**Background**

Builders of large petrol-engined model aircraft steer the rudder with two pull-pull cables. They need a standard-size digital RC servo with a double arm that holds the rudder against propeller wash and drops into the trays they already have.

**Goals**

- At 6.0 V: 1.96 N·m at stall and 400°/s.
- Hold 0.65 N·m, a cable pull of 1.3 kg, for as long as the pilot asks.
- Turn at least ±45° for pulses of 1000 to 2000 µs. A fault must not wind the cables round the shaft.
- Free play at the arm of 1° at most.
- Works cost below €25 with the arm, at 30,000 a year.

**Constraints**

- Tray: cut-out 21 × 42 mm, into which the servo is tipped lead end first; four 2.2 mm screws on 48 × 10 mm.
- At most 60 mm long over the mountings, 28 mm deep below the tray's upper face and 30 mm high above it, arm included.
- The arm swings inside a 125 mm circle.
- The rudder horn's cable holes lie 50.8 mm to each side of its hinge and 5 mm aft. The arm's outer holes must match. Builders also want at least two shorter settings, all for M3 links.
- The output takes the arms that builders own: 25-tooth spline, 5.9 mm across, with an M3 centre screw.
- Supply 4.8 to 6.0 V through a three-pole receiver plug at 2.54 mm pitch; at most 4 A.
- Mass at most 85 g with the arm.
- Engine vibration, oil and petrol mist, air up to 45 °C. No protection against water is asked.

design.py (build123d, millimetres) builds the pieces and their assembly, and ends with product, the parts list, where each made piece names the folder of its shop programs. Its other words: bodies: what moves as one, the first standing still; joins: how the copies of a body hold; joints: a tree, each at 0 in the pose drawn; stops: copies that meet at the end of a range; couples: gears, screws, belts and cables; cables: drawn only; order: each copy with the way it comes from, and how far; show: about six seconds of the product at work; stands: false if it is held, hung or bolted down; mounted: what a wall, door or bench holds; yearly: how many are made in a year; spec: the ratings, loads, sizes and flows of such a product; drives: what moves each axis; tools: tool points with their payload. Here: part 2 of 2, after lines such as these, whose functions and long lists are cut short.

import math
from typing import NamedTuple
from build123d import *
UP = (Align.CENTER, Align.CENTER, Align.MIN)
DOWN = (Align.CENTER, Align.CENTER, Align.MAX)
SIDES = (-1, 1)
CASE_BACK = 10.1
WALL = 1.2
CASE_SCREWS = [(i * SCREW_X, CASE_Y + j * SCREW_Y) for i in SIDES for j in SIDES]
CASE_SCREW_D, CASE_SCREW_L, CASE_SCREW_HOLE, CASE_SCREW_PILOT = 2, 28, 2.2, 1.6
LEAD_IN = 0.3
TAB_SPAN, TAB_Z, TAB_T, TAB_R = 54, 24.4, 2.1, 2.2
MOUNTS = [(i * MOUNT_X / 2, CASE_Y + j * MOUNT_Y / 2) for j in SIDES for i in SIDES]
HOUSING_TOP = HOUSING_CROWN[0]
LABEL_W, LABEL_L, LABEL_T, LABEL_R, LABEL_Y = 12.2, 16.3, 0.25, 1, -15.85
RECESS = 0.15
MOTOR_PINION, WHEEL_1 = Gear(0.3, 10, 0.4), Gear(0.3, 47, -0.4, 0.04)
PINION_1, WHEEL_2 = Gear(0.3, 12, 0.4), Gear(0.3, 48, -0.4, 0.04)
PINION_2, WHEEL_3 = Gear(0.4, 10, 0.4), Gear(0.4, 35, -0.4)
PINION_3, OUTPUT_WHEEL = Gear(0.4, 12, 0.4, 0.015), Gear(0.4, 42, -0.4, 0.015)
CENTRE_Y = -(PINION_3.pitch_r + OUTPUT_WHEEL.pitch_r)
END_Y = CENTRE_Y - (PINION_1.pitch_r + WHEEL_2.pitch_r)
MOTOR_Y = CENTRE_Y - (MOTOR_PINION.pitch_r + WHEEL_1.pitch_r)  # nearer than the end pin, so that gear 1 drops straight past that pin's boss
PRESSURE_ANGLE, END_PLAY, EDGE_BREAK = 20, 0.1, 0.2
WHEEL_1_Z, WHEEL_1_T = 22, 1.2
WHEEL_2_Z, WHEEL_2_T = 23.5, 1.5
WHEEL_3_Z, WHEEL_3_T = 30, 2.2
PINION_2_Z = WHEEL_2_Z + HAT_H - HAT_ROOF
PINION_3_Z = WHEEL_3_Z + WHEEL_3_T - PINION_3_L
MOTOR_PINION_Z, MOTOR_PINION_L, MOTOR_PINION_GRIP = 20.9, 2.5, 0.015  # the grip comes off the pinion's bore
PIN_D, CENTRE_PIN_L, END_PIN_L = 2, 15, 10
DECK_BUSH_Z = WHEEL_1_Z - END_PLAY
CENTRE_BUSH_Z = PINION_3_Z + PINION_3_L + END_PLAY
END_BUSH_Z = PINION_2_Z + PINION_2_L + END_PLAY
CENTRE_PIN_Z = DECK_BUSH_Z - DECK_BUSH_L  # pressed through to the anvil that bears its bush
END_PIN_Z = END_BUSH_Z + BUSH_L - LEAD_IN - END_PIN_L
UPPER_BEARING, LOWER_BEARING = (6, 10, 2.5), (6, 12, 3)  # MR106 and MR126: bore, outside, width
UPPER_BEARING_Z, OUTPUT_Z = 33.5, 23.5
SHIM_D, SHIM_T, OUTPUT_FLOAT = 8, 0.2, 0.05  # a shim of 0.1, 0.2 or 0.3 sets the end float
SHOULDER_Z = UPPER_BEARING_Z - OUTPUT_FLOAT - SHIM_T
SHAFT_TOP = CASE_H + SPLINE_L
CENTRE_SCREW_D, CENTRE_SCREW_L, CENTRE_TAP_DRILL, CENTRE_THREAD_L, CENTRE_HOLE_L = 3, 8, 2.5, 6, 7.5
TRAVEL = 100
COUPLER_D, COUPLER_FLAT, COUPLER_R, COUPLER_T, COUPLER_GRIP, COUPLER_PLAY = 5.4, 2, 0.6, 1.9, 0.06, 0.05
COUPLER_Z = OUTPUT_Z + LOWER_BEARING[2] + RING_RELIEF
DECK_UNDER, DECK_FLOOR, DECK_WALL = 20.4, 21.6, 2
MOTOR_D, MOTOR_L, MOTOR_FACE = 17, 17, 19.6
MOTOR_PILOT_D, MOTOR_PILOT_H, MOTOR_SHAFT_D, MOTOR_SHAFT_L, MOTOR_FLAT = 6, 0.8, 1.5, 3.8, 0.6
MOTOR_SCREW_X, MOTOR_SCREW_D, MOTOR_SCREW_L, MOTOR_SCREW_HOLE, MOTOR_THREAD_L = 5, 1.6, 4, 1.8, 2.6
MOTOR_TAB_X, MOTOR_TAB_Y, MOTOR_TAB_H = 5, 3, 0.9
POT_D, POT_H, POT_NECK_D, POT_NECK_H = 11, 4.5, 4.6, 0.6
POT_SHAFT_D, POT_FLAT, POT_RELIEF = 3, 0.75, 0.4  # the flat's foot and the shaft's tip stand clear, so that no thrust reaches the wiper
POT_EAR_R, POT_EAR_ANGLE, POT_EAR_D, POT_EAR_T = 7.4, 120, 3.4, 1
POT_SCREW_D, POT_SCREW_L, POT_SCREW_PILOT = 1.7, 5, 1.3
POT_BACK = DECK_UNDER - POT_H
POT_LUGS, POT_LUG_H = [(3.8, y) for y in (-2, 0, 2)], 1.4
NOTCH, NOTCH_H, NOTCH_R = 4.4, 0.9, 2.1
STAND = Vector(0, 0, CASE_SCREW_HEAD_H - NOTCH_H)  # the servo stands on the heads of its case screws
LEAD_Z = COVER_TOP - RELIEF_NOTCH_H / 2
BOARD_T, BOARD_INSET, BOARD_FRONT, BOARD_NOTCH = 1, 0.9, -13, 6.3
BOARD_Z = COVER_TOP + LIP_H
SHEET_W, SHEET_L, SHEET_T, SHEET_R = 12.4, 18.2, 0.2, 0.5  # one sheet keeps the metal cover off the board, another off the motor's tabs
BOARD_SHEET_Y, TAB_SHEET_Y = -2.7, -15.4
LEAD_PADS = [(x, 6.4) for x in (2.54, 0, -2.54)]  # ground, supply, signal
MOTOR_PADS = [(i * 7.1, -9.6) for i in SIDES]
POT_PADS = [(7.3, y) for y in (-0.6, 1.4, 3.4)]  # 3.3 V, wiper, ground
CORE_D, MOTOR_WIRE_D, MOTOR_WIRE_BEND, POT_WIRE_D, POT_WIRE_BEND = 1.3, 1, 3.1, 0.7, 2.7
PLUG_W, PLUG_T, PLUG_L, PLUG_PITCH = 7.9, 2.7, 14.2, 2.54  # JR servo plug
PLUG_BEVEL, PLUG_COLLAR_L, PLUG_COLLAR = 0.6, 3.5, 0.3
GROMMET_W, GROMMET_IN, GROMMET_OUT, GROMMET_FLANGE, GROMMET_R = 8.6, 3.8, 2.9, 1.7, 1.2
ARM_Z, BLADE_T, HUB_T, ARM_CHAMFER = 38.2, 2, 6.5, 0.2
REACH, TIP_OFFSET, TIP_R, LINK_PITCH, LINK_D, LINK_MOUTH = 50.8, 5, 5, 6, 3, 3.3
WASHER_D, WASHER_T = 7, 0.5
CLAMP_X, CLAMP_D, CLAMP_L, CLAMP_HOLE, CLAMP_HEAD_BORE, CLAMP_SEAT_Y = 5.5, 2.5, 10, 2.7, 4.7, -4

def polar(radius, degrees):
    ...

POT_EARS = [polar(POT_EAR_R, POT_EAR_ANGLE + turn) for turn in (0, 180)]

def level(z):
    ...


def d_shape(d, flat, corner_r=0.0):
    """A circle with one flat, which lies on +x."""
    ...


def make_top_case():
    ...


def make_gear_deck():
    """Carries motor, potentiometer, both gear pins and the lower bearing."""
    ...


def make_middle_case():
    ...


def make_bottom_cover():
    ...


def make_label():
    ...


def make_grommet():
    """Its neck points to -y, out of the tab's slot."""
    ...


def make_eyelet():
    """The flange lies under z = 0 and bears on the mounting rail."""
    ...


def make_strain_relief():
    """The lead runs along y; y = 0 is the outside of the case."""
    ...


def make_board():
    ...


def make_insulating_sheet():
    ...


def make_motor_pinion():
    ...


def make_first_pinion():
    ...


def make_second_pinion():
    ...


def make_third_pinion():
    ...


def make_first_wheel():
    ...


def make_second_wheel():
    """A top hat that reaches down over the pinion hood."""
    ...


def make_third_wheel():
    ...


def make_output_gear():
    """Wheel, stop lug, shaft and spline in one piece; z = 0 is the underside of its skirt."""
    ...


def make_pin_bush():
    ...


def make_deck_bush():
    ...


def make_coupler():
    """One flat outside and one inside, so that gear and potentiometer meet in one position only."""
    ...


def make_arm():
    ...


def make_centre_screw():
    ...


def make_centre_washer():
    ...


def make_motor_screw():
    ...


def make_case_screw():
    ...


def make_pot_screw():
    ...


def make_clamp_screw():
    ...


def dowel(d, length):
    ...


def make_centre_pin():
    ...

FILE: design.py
def make_end_pin():
    return dowel(PIN_D, END_PIN_L)


def bearing_ring(bearing, outer):
    """The inner ring, or the outer ring with the room of its balls."""
    bore, outside, width = bearing
    split = bore + 0.3 * (outside - bore)
    with BuildPart() as ring:
        with BuildSketch():
            Circle((outside if outer else split) / 2)
            Circle((split + 0.06 if outer else bore) / 2, mode=Mode.SUBTRACT)
        extrude(amount=width)
        chamfer(ring.edges().filter_by(GeomType.CIRCLE).group_by(SortBy.RADIUS)[-1 if outer else 0], 0.1)
    return ring.part


def make_upper_inner_ring():
    return bearing_ring(UPPER_BEARING, outer=False)


def make_upper_outer_ring():
    return bearing_ring(UPPER_BEARING, outer=True)


def make_lower_inner_ring():
    return bearing_ring(LOWER_BEARING, outer=False)


def make_lower_outer_ring():
    return bearing_ring(LOWER_BEARING, outer=True)


def make_shim():
    with BuildPart() as shim:
        Cylinder(SHIM_D / 2, SHIM_T, align=UP)
        Hole(UPPER_BEARING[0] / 2 + 0.02)
    return shim.part


def make_motor_stator():
    """Can, fixed magnet and brush cap of the coreless motor; z = 0 is its mounting face."""
    with BuildPart() as stator:
        Cylinder(MOTOR_D / 2, MOTOR_L, align=DOWN)
        chamfer(stator.edges().filter_by(GeomType.CIRCLE), 0.4)
        Cylinder(MOTOR_PILOT_D / 2, MOTOR_PILOT_H, align=UP)
        with BuildSketch(Plane.XZ):
            Polygon((0, -15), (7.6, -15), (7.6, -3), (6.2, -3), (6.2, -12.6), (0, -12.6), align=None)
        revolve(axis=Axis.Z, mode=Mode.SUBTRACT)
        with Locations((0, 0, MOTOR_PILOT_H)):
            Hole(MOTOR_SHAFT_D / 2 + 0.02, 14)
        with GridLocations(2 * MOTOR_SCREW_X, 0, 2, 1):
            Cylinder(MOTOR_SCREW_D / 2, MOTOR_THREAD_L, align=DOWN, mode=Mode.SUBTRACT)
        with Locations([(i * MOTOR_TAB_X, MOTOR_TAB_Y, -MOTOR_L) for i in SIDES]):
            Box(1.6, 0.4, MOTOR_TAB_H, align=DOWN)
    return stator.part


def make_motor_rotor():
    """Shaft with a flat, commutator disc and hollow winding."""
    shaft_r = MOTOR_SHAFT_D / 2
    with BuildPart() as rotor:
        with BuildSketch(Plane.XZ):
            Polygon((0, MOTOR_SHAFT_L), (0, -14.95), (2, -14.95), (2, -14), (7.3, -14), (7.3, -3.4), (6.5, -3.4), (6.5, -13), (shaft_r, -13),
                    (shaft_r, MOTOR_SHAFT_L - 0.15), (shaft_r - 0.15, MOTOR_SHAFT_L), align=None)
        revolve(axis=Axis.Z)
        with Locations((MOTOR_FLAT, 0, MOTOR_PINION_Z - MOTOR_FACE)):
            Box(MOTOR_SHAFT_D, MOTOR_SHAFT_D, MOTOR_SHAFT_L, align=(Align.MIN, Align.CENTER, Align.MIN), mode=Mode.SUBTRACT)
    return rotor.part


def make_pot_body():
    """z = 0 is the face that bears on the deck."""
    with BuildPart() as body:
        Cylinder(POT_D / 2, POT_H, align=DOWN)
        Cylinder(POT_NECK_D / 2, POT_NECK_H - END_PLAY, align=UP)
        with BuildSketch(level(-POT_H)):
            SlotCenterToCenter(2 * POT_EAR_R, POT_EAR_D, rotation=POT_EAR_ANGLE)
            with Locations(POT_EARS):
                Circle(POT_SCREW_D / 2 + 0.1, mode=Mode.SUBTRACT)
        extrude(amount=POT_EAR_T)
        with Locations([(x, y, -POT_H) for x, y in POT_LUGS]):
            Box(0.3, 1, POT_LUG_H, align=DOWN)
        Cylinder(POT_SHAFT_D / 2 + 0.02, 2, mode=Mode.SUBTRACT)
        with Locations((0, 0, -1)):
            Cylinder(4.1, 1.6, align=DOWN, mode=Mode.SUBTRACT)
    return body.part


def make_pot_shaft():
    """Wiper disc and shaft, drawn at the middle of the track; the coupler drives it by one flat."""
    flat_foot, tip = COUPLER_Z - POT_RELIEF - DECK_UNDER, COUPLER_Z + COUPLER_T - POT_RELIEF - DECK_UNDER
    with BuildPart() as shaft:
        with Locations((0, 0, -1.05)):
            Cylinder(4, 1.5, align=DOWN)
            Cylinder(POT_SHAFT_D / 2, flat_foot + 1.05, align=UP)
        extrude(level(flat_foot) * d_shape(POT_SHAFT_D, POT_FLAT), amount=tip - flat_foot, dir=(0, 0, 1))
        chamfer(shaft.faces().sort_by(Axis.Z)[-1].edges(), LEAD_IN)
    return shaft.part


def make_plug():
    """The lead enters through a collar at z = 0; two bevels key it in the receiver."""
    with BuildPart() as plug:
        with BuildSketch() as section:
            Rectangle(PLUG_W, PLUG_T)
            chamfer(section.vertices().group_by(Axis.Y)[-1], PLUG_BEVEL)
        extrude(amount=PLUG_L)
        Box(PLUG_W + 2 * PLUG_COLLAR, PLUG_T + 2 * PLUG_COLLAR, PLUG_COLLAR_L, align=UP)
        with Locations((0, 0, PLUG_L)):
            with GridLocations(PLUG_PITCH, 0, 3, 1):
                Box(1.1, 1.1, 6, align=DOWN, mode=Mode.SUBTRACT)
        with Locations((0, -PLUG_T / 2, PLUG_L - 5)):
            with GridLocations(PLUG_PITCH, 0, 3, 1):
                Box(1.5, 0.8, 2.4, mode=Mode.SUBTRACT)
    return plug.part


def meshing(gear, turned, mate, toward):
    """The angle at which mate, lying in the direction toward from gear, has a gap at gear's tooth."""
    return (toward + 180 - (180 - (toward - turned) * gear.teeth) / mate.teeth) % (360 / mate.teeth)


GEAR_3_TURN = meshing(OUTPUT_WHEEL, 0, PINION_3, -90)
GEAR_2_TURN = meshing(WHEEL_3, GEAR_3_TURN, PINION_2, -90)
GEAR_1_TURN = meshing(WHEEL_2, GEAR_2_TURN, PINION_1, 90)
MOTOR_TURN = meshing(WHEEL_1, GEAR_1_TURN, MOTOR_PINION, -90)
PLUG_PLACE = Plane(origin=(39.3, 2.2, 6), x_dir=(0, 1, 0.1), z_dir=(-0.19, -0.1, 1)).location

# The lead lies in two loose turns: points along its middle core, and how far the flat cable is rolled there.
LEAD_WAY = [(0, 14, LEAD_Z, 0), (0.5, 18, 3.8, 25), (3.5, 24, 4.5, 70), (9.5, 26.5, 6, 105), (16, 23, 7.5, 145), (19, 17.5, 8, 165), (23.5, 10.5, 8, 170),
            (28, 3.5, 7.5, 170), (34, -2, 7, 165), (40, -4.5, 6, 150), (46, -2, 5, 115), (49.5, 4.5, 4, 85), (49, 12.5, 3, 55), (45, 19.5, 3, 30),
            (38.5, 23.5, 3, 30), (30, 26, 2.5, 60), (23.5, 23, 2.5, 100), (22.5, 15, 3, 135), (25, 6, 3, 150), (31.5, 0, 2.5, 145), (40, -3, 2.2, 120),
            (47, -4.5, 2.2, 75), (52, -2, 4, 50), (54, 4, 7, 5), (49, 9, 10, -45), (42, 9.5, 10, -45), (36, 11, 9, -15), (28.5, 15, 7.5, 35),
            (27.5, 21.5, 7, 75), (32.5, 25, 7, 105), (38.5, 22, 6.5, 125), (41, 15.5, 3.5, 100), (40.4, 9.2, 1.2, 90)]


def stations(points, start=None, end=None):
    """Each point of a wire with the direction in which the wire runs there."""
    points = [Vector(p) for p in points]
    ways = [(points[min(k + 1, len(points) - 1)] - points[max(k - 1, 0)]).normalized() for k in range(len(points))]
    ways[0], ways[-1] = Vector(start or ways[0]), Vector(end or ways[-1])
    return list(zip(points, ways))


def wire(d, finish, run):
    return {"d": d, "finish": finish, "through": [["case", [round(v, 2) for v in at + STAND], [round(v, 3) for v in way]] for at, way in run]}


def lead_core(side, pad, finish):
    """One core of the lead, from its pad through the strain relief to the plug."""
    start, gripped, outward = Vector(*pad, BOARD_Z), Vector(side * CORE_D, CASE_BACK, LEAD_Z), Vector(0, 1, 0)
    chord = (gripped - start).normalized()
    run = [(start, chord * 2 * chord.dot(outward) - outward), (gripped, outward)]
    for (at, way), (*_, roll) in zip(stations([p[:3] for p in LEAD_WAY], start=(0, 1, 0), end=(0, -1, 0)), LEAD_WAY):
        right = way.cross(Vector(0, 0, 1)).normalized()
        across, up = polar(side * CORE_D, roll)
        run.append((at + right * across + right.cross(way) * up, way))
    plug = Plane(PLUG_PLACE)
    return wire(CORE_D, finish, [*run, (plug.from_local_coords((side * PLUG_PITCH, 0, 0)), plug.z_dir)])


def motor_wire(side, pad, finish):
    """A flat loop under the board, long enough to be soldered with the board lifted clear of the case."""
    z, bend = MOTOR_FACE - MOTOR_L - 0.65, MOTOR_WIRE_BEND
    inner, turn_y = pad[0] - side * 2 * bend, pad[1] + BOARD_Z - z
    run = [((side * MOTOR_TAB_X, MOTOR_Y + MOTOR_TAB_Y + 0.2, z), (0, 1, 0)), ((inner, turn_y, z), (0, 1, 0)), ((inner + side * bend, turn_y + bend, z), (side, 0, 0)),
           ((pad[0], turn_y, z), (0, -1, 0)), ((*pad, BOARD_Z), (0, 0, 1))]
    return wire(MOTOR_WIRE_D, finish, [(Vector(at), Vector(way)) for at, way in run])


def pot_wire(lug, pad, finish):
    """A folded loop, which lets the board be lifted out while it is still wired."""
    high, board_top, turn_x = POT_BACK - POT_LUG_H + POT_WIRE_D / 2, BOARD_Z + BOARD_T, -3
    low = board_top + POT_WIRE_BEND
    run = [((*lug, high), (-1, 0, 0)), ((turn_x, lug[1], high), (-1, 0, 0)), ((turn_x - (high - low) / 2, lug[1], (high + low) / 2), (0, 0, -1)),
           ((turn_x, lug[1], low), (1, 0, 0)), ((pad[0] - POT_WIRE_BEND, pad[1], low), (1, 0, 0)), ((*pad, board_top), (0, 0, -1))]
    return wire(POT_WIRE_D, finish, [(Vector(at), Vector(way)) for at, way in run])


if __name__ == "__main__":
    FLIP = Rot(180, 0, 0)
    grommet, eyelet, bush, sheet = make_grommet(), make_eyelet(), make_pin_bush(), make_insulating_sheet()
    case_screw, motor_screw, pot_screw, clamp_screw = make_case_screw(), make_motor_screw(), make_pot_screw(), make_clamp_screw()
    assembly = Compound(children=[
        make_top_case(),  # Top case-1
        make_gear_deck(),  # Gear deck-1
        make_middle_case(),  # Middle case-1
        make_bottom_cover(),  # Bottom cover-1
        Pos(0, LABEL_Y, HOUSING_TOP - RECESS) * make_label(),  # Label-1
        *[Pos(x, y, TAB_Z - GROMMET_FLANGE) * Rot(0, 0, 180 * (y > 0)) * grommet for x, y in MOUNTS],  # Grommet
        *[Pos(x, y, TAB_Z - GROMMET_FLANGE) * eyelet for x, y in MOUNTS],  # Eyelet
        *[Pos(x, y, NOTCH_H) * FLIP * case_screw for x, y in CASE_SCREWS],  # Case screw
        Pos(0, CASE_BACK, LEAD_Z) * make_strain_relief(),  # Strain relief-1
        Pos(0, 0, BOARD_Z) * make_board(),  # Control board-1
        Pos(0, BOARD_SHEET_Y, BOARD_Z - SHEET_T) * Rot(0, 0, 90) * sheet,  # Insulating sheet-1
        Pos(0, TAB_SHEET_Y, WALL) * sheet,  # Insulating sheet-2
        PLUG_PLACE * make_plug(),  # Plug-1
        Pos(0, MOTOR_Y, MOTOR_FACE) * make_motor_stator(),  # Motor stator-1
        Pos(0, MOTOR_Y, MOTOR_FACE) * Rot(0, 0, MOTOR_TURN) * make_motor_rotor(),  # Motor rotor-1
        *[Pos(i * MOTOR_SCREW_X, MOTOR_Y, DECK_FLOOR) * motor_screw for i in SIDES],  # Motor screw
        Pos(0, 0, DECK_UNDER) * make_pot_body(),  # Potentiometer body-1
        Pos(0, 0, DECK_UNDER) * make_pot_shaft(),  # Potentiometer shaft-1
        *[Pos(x, y, POT_BACK) * FLIP * pot_screw for x, y in POT_EARS],  # Potentiometer screw
        Pos(0, CENTRE_Y, DECK_BUSH_Z) * make_deck_bush(),  # Deck bush-1
        Pos(0, CENTRE_Y, CENTRE_BUSH_Z) * FLIP * bush,  # Pin bush-1
        Pos(0, END_Y, END_BUSH_Z) * FLIP * bush,  # Pin bush-2
        Pos(0, CENTRE_Y, CENTRE_PIN_Z) * make_centre_pin(),  # Centre pin-1
        Pos(0, END_Y, END_PIN_Z) * make_end_pin(),  # End pin-1
        Pos(0, MOTOR_Y, MOTOR_PINION_Z) * Rot(0, 0, MOTOR_TURN) * make_motor_pinion(),  # Motor pinion-1
        Pos(0, CENTRE_Y, WHEEL_1_Z) * Rot(0, 0, GEAR_1_TURN) * make_first_wheel(),  # First wheel-1
        Pos(0, CENTRE_Y, WHEEL_1_Z) * Rot(0, 0, GEAR_1_TURN) * make_first_pinion(),  # First pinion-1
        Pos(0, END_Y, WHEEL_2_Z) * Rot(0, 0, GEAR_2_TURN) * make_second_wheel(),  # Second wheel-1
        Pos(0, END_Y, PINION_2_Z) * Rot(0, 0, GEAR_2_TURN) * make_second_pinion(),  # Second pinion-1
        Pos(0, CENTRE_Y, WHEEL_3_Z) * Rot(0, 0, GEAR_3_TURN) * make_third_wheel(),  # Third wheel-1
        Pos(0, CENTRE_Y, PINION_3_Z) * Rot(0, 0, GEAR_3_TURN) * make_third_pinion(),  # Third pinion-1
        Pos(0, 0, OUTPUT_Z) * make_output_gear(),  # Output gear-1
        Pos(0, 0, COUPLER_Z) * make_coupler(),  # Coupler-1
        Pos(0, 0, OUTPUT_Z) * make_lower_inner_ring(),  # Lower inner ring-1
        Pos(0, 0, OUTPUT_Z) * make_lower_outer_ring(),  # Lower outer ring-1
        Pos(0, 0, SHOULDER_Z) * make_shim(),  # Shim-1
        Pos(0, 0, UPPER_BEARING_Z) * make_upper_inner_ring(),  # Upper inner ring-1
        Pos(0, 0, UPPER_BEARING_Z) * make_upper_outer_ring(),  # Upper outer ring-1
        Pos(0, 0, ARM_Z) * make_arm(),  # Arm-1
        Pos(0, 0, ARM_Z + HUB_T) * make_centre_washer(),  # Centre washer-1
        Pos(0, 0, ARM_Z + HUB_T + WASHER_T) * Rot(0, 0, 15) * make_centre_screw(),  # Centre screw-1
        *[Pos(i * CLAMP_X, CLAMP_SEAT_Y, ARM_Z + HUB_T / 2) * Rot(90, 0, 0) * clamp_screw for i in SIDES],  # Clamp screw
    ])
    assembly.position = STAND

NYLON = {"material": "PA6-GF30", "finish": "#1d1e20 plastic"}
GEAR_STEEL = {"material": "case-hardening steel 16MnCr5", "finish": "steel"}
HARD_ALUMINIUM = {"material": "aluminium 7075-T6", "finish": "#6b655c anodised aluminium"}
MOTOR = {"bought": "coreless DC motor 17 x 17 with flatted 1.5 shaft, 6 V, 16000 rpm free, 1.8 ohm, 3.6 mN m/A, stall 12 mN m at 3.3 A, winding good for 125 C", "material": "steel"}
POTENTIOMETER = {"bought": "servo potentiometer 11 mm, 5 kohm linear, 220 degrees, D shaft 3, with three leads"}
UPPER = {"bought": "ball bearing MR106 open 6 x 10 x 2.5, static rating 215 N", "material": "bearing steel 100Cr6", "finish": "steel"}
LOWER = {"bought": "ball bearing MR126 open 6 x 12 x 3, static rating 295 N", "material": "bearing steel 100Cr6", "finish": "steel"}
HARD_PIN = {"material": "bearing steel 100Cr6", "finish": "steel"}


def tapped(d, pitch, start, end):
    return {"male": False, "d": d, "pitch": pitch, "from": list(start), "to": list(end)}


def copies(name, count):
    return [f"{name}-{k + 1}" for k in range(count)]


def shaft_joint(name, y, z):
    return {"name": name, "type": "hinge", "on": "case", "moves": name, "at": [0, y, z + STAND.Z], "axis": [0, 0, 1]}


def stage(follows, drive, pinion, wheel, between):
    return {"follows": follows, "drive": drive, "ratio": -wheel.teeth / pinion.teeth, "between": between}


def put(names, way, travel):
    return {"put": [names] if isinstance(names, str) else names, "from": way, "travel": travel}


ABOVE, BELOW = [0, 0, 1], [0, 0, -1]
STALL_TORQUE = 1.96
OUTER_HOLE = list(Vector(REACH, -TIP_OFFSET, ARM_Z + BLADE_T) + STAND)

product = {
    "name": "Digital RC servo with double arm",
    "yearly": 30000,
    "pieces": {
        "Top case": {"folder": "top_case", **NYLON},
        "Gear deck": {"folder": "gear_deck", **NYLON},
        "Middle case": {"folder": "middle_case", "material": "aluminium 6063-T6", "finish": "#e8861c anodised aluminium"},
        "Bottom cover": {"folder": "bottom_cover", "material": "aluminium A380", "finish": "#1d1e20 plastic"},  # die-cast and painted
        "Label": {"folder": "label", "material": "PET", "finish": "#d9821e plastic"},
        "Grommet": {"folder": "grommet", "material": "rubber NBR", "finish": "black rubber"},
        "Eyelet": {"folder": "eyelet", "material": "brass C260", "finish": "brass"},
        "Strain relief": {"folder": "strain_relief", "material": "rubber NBR", "finish": "black rubber"},
        "Control board": {"folder": "control_board", "material": "FR4", "finish": "red"},
        "Insulating sheet": {"folder": "insulating_sheet", "material": "rubber NBR", "finish": "black rubber"},
        "Pin bush": {"folder": "pin_bush", "material": "brass C360", "finish": "brass"},
        "Deck bush": {"folder": "deck_bush", "material": "brass C360", "finish": "brass"},
        "Motor pinion": {"folder": "motor_pinion", "material": "brass C360", "finish": "brass"},
        "First wheel": {"folder": "first_wheel", **HARD_ALUMINIUM},
        "First pinion": {"folder": "first_pinion", **GEAR_STEEL},
        "Second wheel": {"folder": "second_wheel", **GEAR_STEEL},
        "Second pinion": {"folder": "second_pinion", **GEAR_STEEL},
        "Third wheel": {"folder": "third_wheel", **GEAR_STEEL},
        "Third pinion": {"folder": "third_pinion", **GEAR_STEEL},
        "Output gear": {"folder": "output_gear", "material": "stainless steel 420", "finish": "steel",
                        "threads": [tapped(CENTRE_SCREW_D, 0.5, (0, 0, SHAFT_TOP - OUTPUT_Z), (0, 0, SHAFT_TOP - OUTPUT_Z - CENTRE_THREAD_L))]},
        "Coupler": {"folder": "coupler", "material": "acetal (POM)", "finish": "white plastic"},
        "Arm": {"folder": "arm", "material": "aluminium 6061-T6", "finish": "#1b1c1f anodised aluminium"},
        "Motor stator": {**MOTOR, "finish": "zinc steel", "grams": 16,
                         "threads": [tapped(MOTOR_SCREW_D, 0.35, (i * MOTOR_SCREW_X, 0, 0), (i * MOTOR_SCREW_X, 0, -MOTOR_THREAD_L)) for i in SIDES]},
        "Motor rotor": {**MOTOR, "finish": "copper", "grams": 2.5},
        "Potentiometer body": {**POTENTIOMETER, "material": "PBT-GF30", "finish": "#27508c plastic", "grams": 1},
        "Potentiometer shaft": {**POTENTIOMETER, "material": "brass C360", "finish": "brass", "grams": 0.6},
        "Upper inner ring": {**UPPER, "grams": 0.2},
        "Upper outer ring": {**UPPER, "grams": 0.4},
        "Lower inner ring": {**LOWER, "grams": 0.4},
        "Lower outer ring": {**LOWER, "grams": 0.9},
        "Shim": {"bought": f"shim ring {UPPER_BEARING[0]} x {SHIM_D} x {SHIM_T}", "material": "stainless spring steel 301", "finish": "steel", "grams": 0.03},
        "Centre pin": {"bought": f"needle roller {PIN_D} x {CENTRE_PIN_L}, hardened and ground", **HARD_PIN, "grams": 0.37},
        "End pin": {"bought": f"needle roller {PIN_D} x {END_PIN_L}, hardened and ground", **HARD_PIN, "grams": 0.24},
        "Plug": {"bought": "JR servo plug, 3 pole, 2.54 pitch, 5 A peak, crimped on a 22 AWG flat lead", "material": "PA6", "finish": "black plastic", "grams": 0.6},
        "Case screw": {"bought": f"TAPPING {CASE_SCREW_D}x{CASE_SCREW_L}", "finish": "blackened steel"},
        "Potentiometer screw": {"bought": f"TAPPING {POT_SCREW_D}x{POT_SCREW_L}"},
        "Motor screw": {"bought": f"ISO7045 M{MOTOR_SCREW_D}x{MOTOR_SCREW_L}"},
        "Centre screw": {"bought": f"ISO7045 M{CENTRE_SCREW_D}x{CENTRE_SCREW_L}", "finish": "#55575a steel"},
        "Centre washer": {"bought": f"ISO7089 M{CENTRE_SCREW_D}", "finish": "blackened steel"},  # supplied captive on its screw
        "Clamp screw": {"bought": f"ISO4762 M{CLAMP_D}x{CLAMP_L}", "finish": "blackened steel"},
    },
    "bodies": {
        "case": ["Top case-1", "Gear deck-1", "Middle case-1", "Bottom cover-1"],
        "output": ["Output gear-1", "Coupler-1", "Potentiometer shaft-1", "Lower outer ring-1", "Shim-1", "Upper inner ring-1", "Arm-1", "Centre washer-1", "Centre screw-1", *copies("Clamp screw", 2)],
        "gear 3": ["Third wheel-1", "Third pinion-1"],
        "gear 2": ["Second wheel-1", "Second pinion-1"],
        "gear 1": ["First wheel-1", "First pinion-1"],
        "rotor": ["Motor rotor-1", "Motor pinion-1"],
    },
    # Threadlocker on the motor, centre and clamp screws; 0.3 g of synthetic lithium grease with PTFE, NLGI 1, on teeth, pins and bearings
    "joins": [
        ["Label-1", "Top case-1", "glue"],
        ["Insulating sheet-1", "Control board-1", "glue"], ["Insulating sheet-2", "Bottom cover-1", "glue"],
        *[[eyelet, grommet, "press"] for eyelet, grommet in zip(copies("Eyelet", 4), copies("Grommet", 4))],
        ["Deck bush-1", "Gear deck-1", "press"], *[[bush, "Top case-1", "press"] for bush in copies("Pin bush", 2)],
        ["Centre pin-1", "Deck bush-1", "press"], ["End pin-1", "Gear deck-1", "press"],
        ["Motor pinion-1", "Motor rotor-1", "press"],
        *[[f"{nth} wheel-1", f"{nth} pinion-1", "press"] for nth in ("First", "Second", "Third")],
        ["Coupler-1", "Output gear-1", "press"], ["Coupler-1", "Potentiometer shaft-1", "press"],
        ["Lower inner ring-1", "Gear deck-1", "press"], ["Upper outer ring-1", "Top case-1", "press"],
        ["Arm-1", "Output gear-1", "clamp"],
    ],
    "joints": [
        {**shaft_joint("output", 0, UPPER_BEARING_Z), "range": [-TRAVEL, TRAVEL]},
        shaft_joint("gear 3", CENTRE_Y, WHEEL_3_Z), shaft_joint("gear 2", END_Y, PINION_2_Z), shaft_joint("gear 1", CENTRE_Y, WHEEL_1_Z), shaft_joint("rotor", MOTOR_Y, MOTOR_FACE),
    ],
    "stops": [{"joint": "output", "at": i * TRAVEL, "between": ["Output gear-1", "Top case-1"]} for i in SIDES],
    "couples": [
        stage("gear 3", "output", PINION_3, OUTPUT_WHEEL, ["Third pinion-1", "Output gear-1"]),
        stage("gear 2", "gear 3", PINION_2, WHEEL_3, ["Second pinion-1", "Third wheel-1"]),
        stage("gear 1", "gear 2", PINION_1, WHEEL_2, ["First pinion-1", "Second wheel-1"]),
        stage("rotor", "gear 1", MOTOR_PINION, WHEEL_1, ["Motor pinion-1", "First wheel-1"]),
    ],
    # The winding limits the stall: 6 V over 1.85 ohm with lead and bridge is 3.25 A and 11.6 mN m, x 230 x 0.74 with worn grease, 2.1 N m at 0.78 when fresh.
    # A third of the stall torque may be held for good.
    "drives": [{"joint": "output", "by": ["Motor stator-1", "Motor rotor-1"], "rated": 0.65, "peak": STALL_TORQUE, "speed": 400, "brake": False}],
    # The payload is the lasting pull of a control cable at the outer hole, stated as a weight
    "tools": [{"on": "Arm-1", "at": OUTER_HOLE, "payload_kg": 1.3}],
    # Supply rail: 4.8 to 6 V from the receiver, 3.3 A at stall, on the red and brown cores of the lead to J1.
    # Logic rail: 3.3 V, 20 mA, from regulator U2 on the board.
    # Command: pulses on the orange core to J1, then to a timer input of controller U1.
    # Motor: H-bridge Q1 to Q4, two wires from the pads of M1. When the wiper stands still for a second under full drive, U1 cuts the duty to a third.
    # Once the rudder stands where it should, U1 eases the current to what just holds it. It ramps every reversal to stay under 4 A.
    # Potentiometer: 3.3 V, wiper to U1's 12-bit converter, and ground, three wires from the pads of RV1. U1 stores the neutral at the final test.
    # A servo has no brake or stop button: it goes slack when the supply is cut.
    "cables": [
        *[lead_core(side, pad, finish) for side, pad, finish in zip((1, 0, -1), LEAD_PADS, ("#3a2a22 plastic", "#c2202e plastic", "#ee7a3c plastic"))],
        *[motor_wire(side, pad, finish) for side, pad, finish in zip(SIDES, MOTOR_PADS, ("red plastic", "black plastic"))],
        *[pot_wire(lug, pad, finish) for lug, pad, finish in zip(POT_LUGS, POT_PADS, ("red plastic", "white plastic", "black plastic"))],
    ],
    "order": [
        {"put": ["Gear deck-1"]},
        put("Deck bush-1", ABOVE, 10),
        put(["Centre pin-1", "End pin-1"], ABOVE, 18),
        {"group": "motor", "steps": [{"put": ["Motor stator-1", "Motor rotor-1"]}, put("Motor pinion-1", ABOVE, 6)]},
        put("@motor", BELOW, 12),
        put(copies("Motor screw", 2), ABOVE, 12),
        put(["Potentiometer body-1", "Potentiometer shaft-1"], BELOW, 15),
        put(copies("Potentiometer screw", 2), BELOW, 10),
        # The deck stands upright on motor and potentiometer, and every gear drops straight down
        {"group": "gear 1", "steps": [{"put": ["First wheel-1"]}, put("First pinion-1", ABOVE, 5)]},
        put("@gear 1", ABOVE, 15),
        put(["Lower inner ring-1", "Lower outer ring-1"], ABOVE, 8),
        {"group": "gear 2", "steps": [{"put": ["Second wheel-1"]}, put("Second pinion-1", ABOVE, 5)]},
        put("@gear 2", ABOVE, 15),
        # A gripper squares the potentiometer's flat to the case; the gear follows with its lug at the back, centred by the bearing before the coupler meets the shaft
        {"group": "output gear", "steps": [{"put": ["Output gear-1"]}, put("Coupler-1", BELOW, 8)]},
        put("@output gear", ABOVE, 15),
        {"group": "gear 3", "steps": [{"put": ["Third wheel-1"]}, put("Third pinion-1", BELOW, 5)]},
        put("@gear 3", ABOVE, 20),
        put("Shim-1", ABOVE, 10),
        {"group": "top", "steps": [{"put": ["Top case-1"]}, put(copies("Pin bush", 2), BELOW, 15), put(["Upper inner ring-1", "Upper outer ring-1"], BELOW, 15)]},
        put("@top", ABOVE, 22),
        # The shut gearbox is turned over into a nest, so that each further layer lies on the last until the screws are in
        put("Middle case-1", BELOW, 22),
        # The lead comes threaded through its strain relief and soldered to the board; the five wires are soldered in as the board hangs over the open case
        {"group": "board", "steps": [{"put": ["Control board-1", "Strain relief-1", "Plug-1"]}, put("Insulating sheet-1", BELOW, 10)]},
        put("@board", BELOW, 15),
        {"group": "cover", "steps": [{"put": ["Bottom cover-1"]}, put("Insulating sheet-2", ABOVE, 10)]},
        put("@cover", BELOW, 10),
        put(copies("Case screw", 4), BELOW, 32),
        put("Label-1", ABOVE, 8),
        put(["Grommet-1", "Grommet-2"], [0, -1, 0], 10),
        put(["Grommet-3", "Grommet-4"], [0, 1, 0], 10),
        put(copies("Eyelet", 4), BELOW, 8),
        put("Arm-1", ABOVE, 8),
        {"group": "centre screw", "steps": [{"put": ["Centre screw-1"]}, put("Centre washer-1", BELOW, 10)]},
        put("@centre screw", ABOVE, 12),
        put(copies("Clamp screw", 2), [0, -1, 0], 18),
    ],
    "show": [
        {"move": {"output": 50}, "seconds": 0.8}, {"move": {"output": -50}, "seconds": 1.2},
        {"move": {"output": 95}, "seconds": 1.4}, {"move": {"output": -95}, "seconds": 1.8}, {"move": {"output": 0}, "seconds": 1},
    ],
    "stands": False,  # in use it is screwed to a servo tray through its eyelets
    "mounted": copies("Eyelet", 4),
    "spec": {
        "size": [2 * (REACH + TIP_R), None, None],
        "grams": 83,  # with the lead, grease, solder and the board's parts
        "volts": 6, "watts": 20,  # at stall
        "loads": [{"joint": "output", "newton_metres": STALL_TORQUE},
                  {"on": "Arm-1", "newtons": 39, "way": [0, -1, 0], "at": OUTER_HOLE}],
    },
}
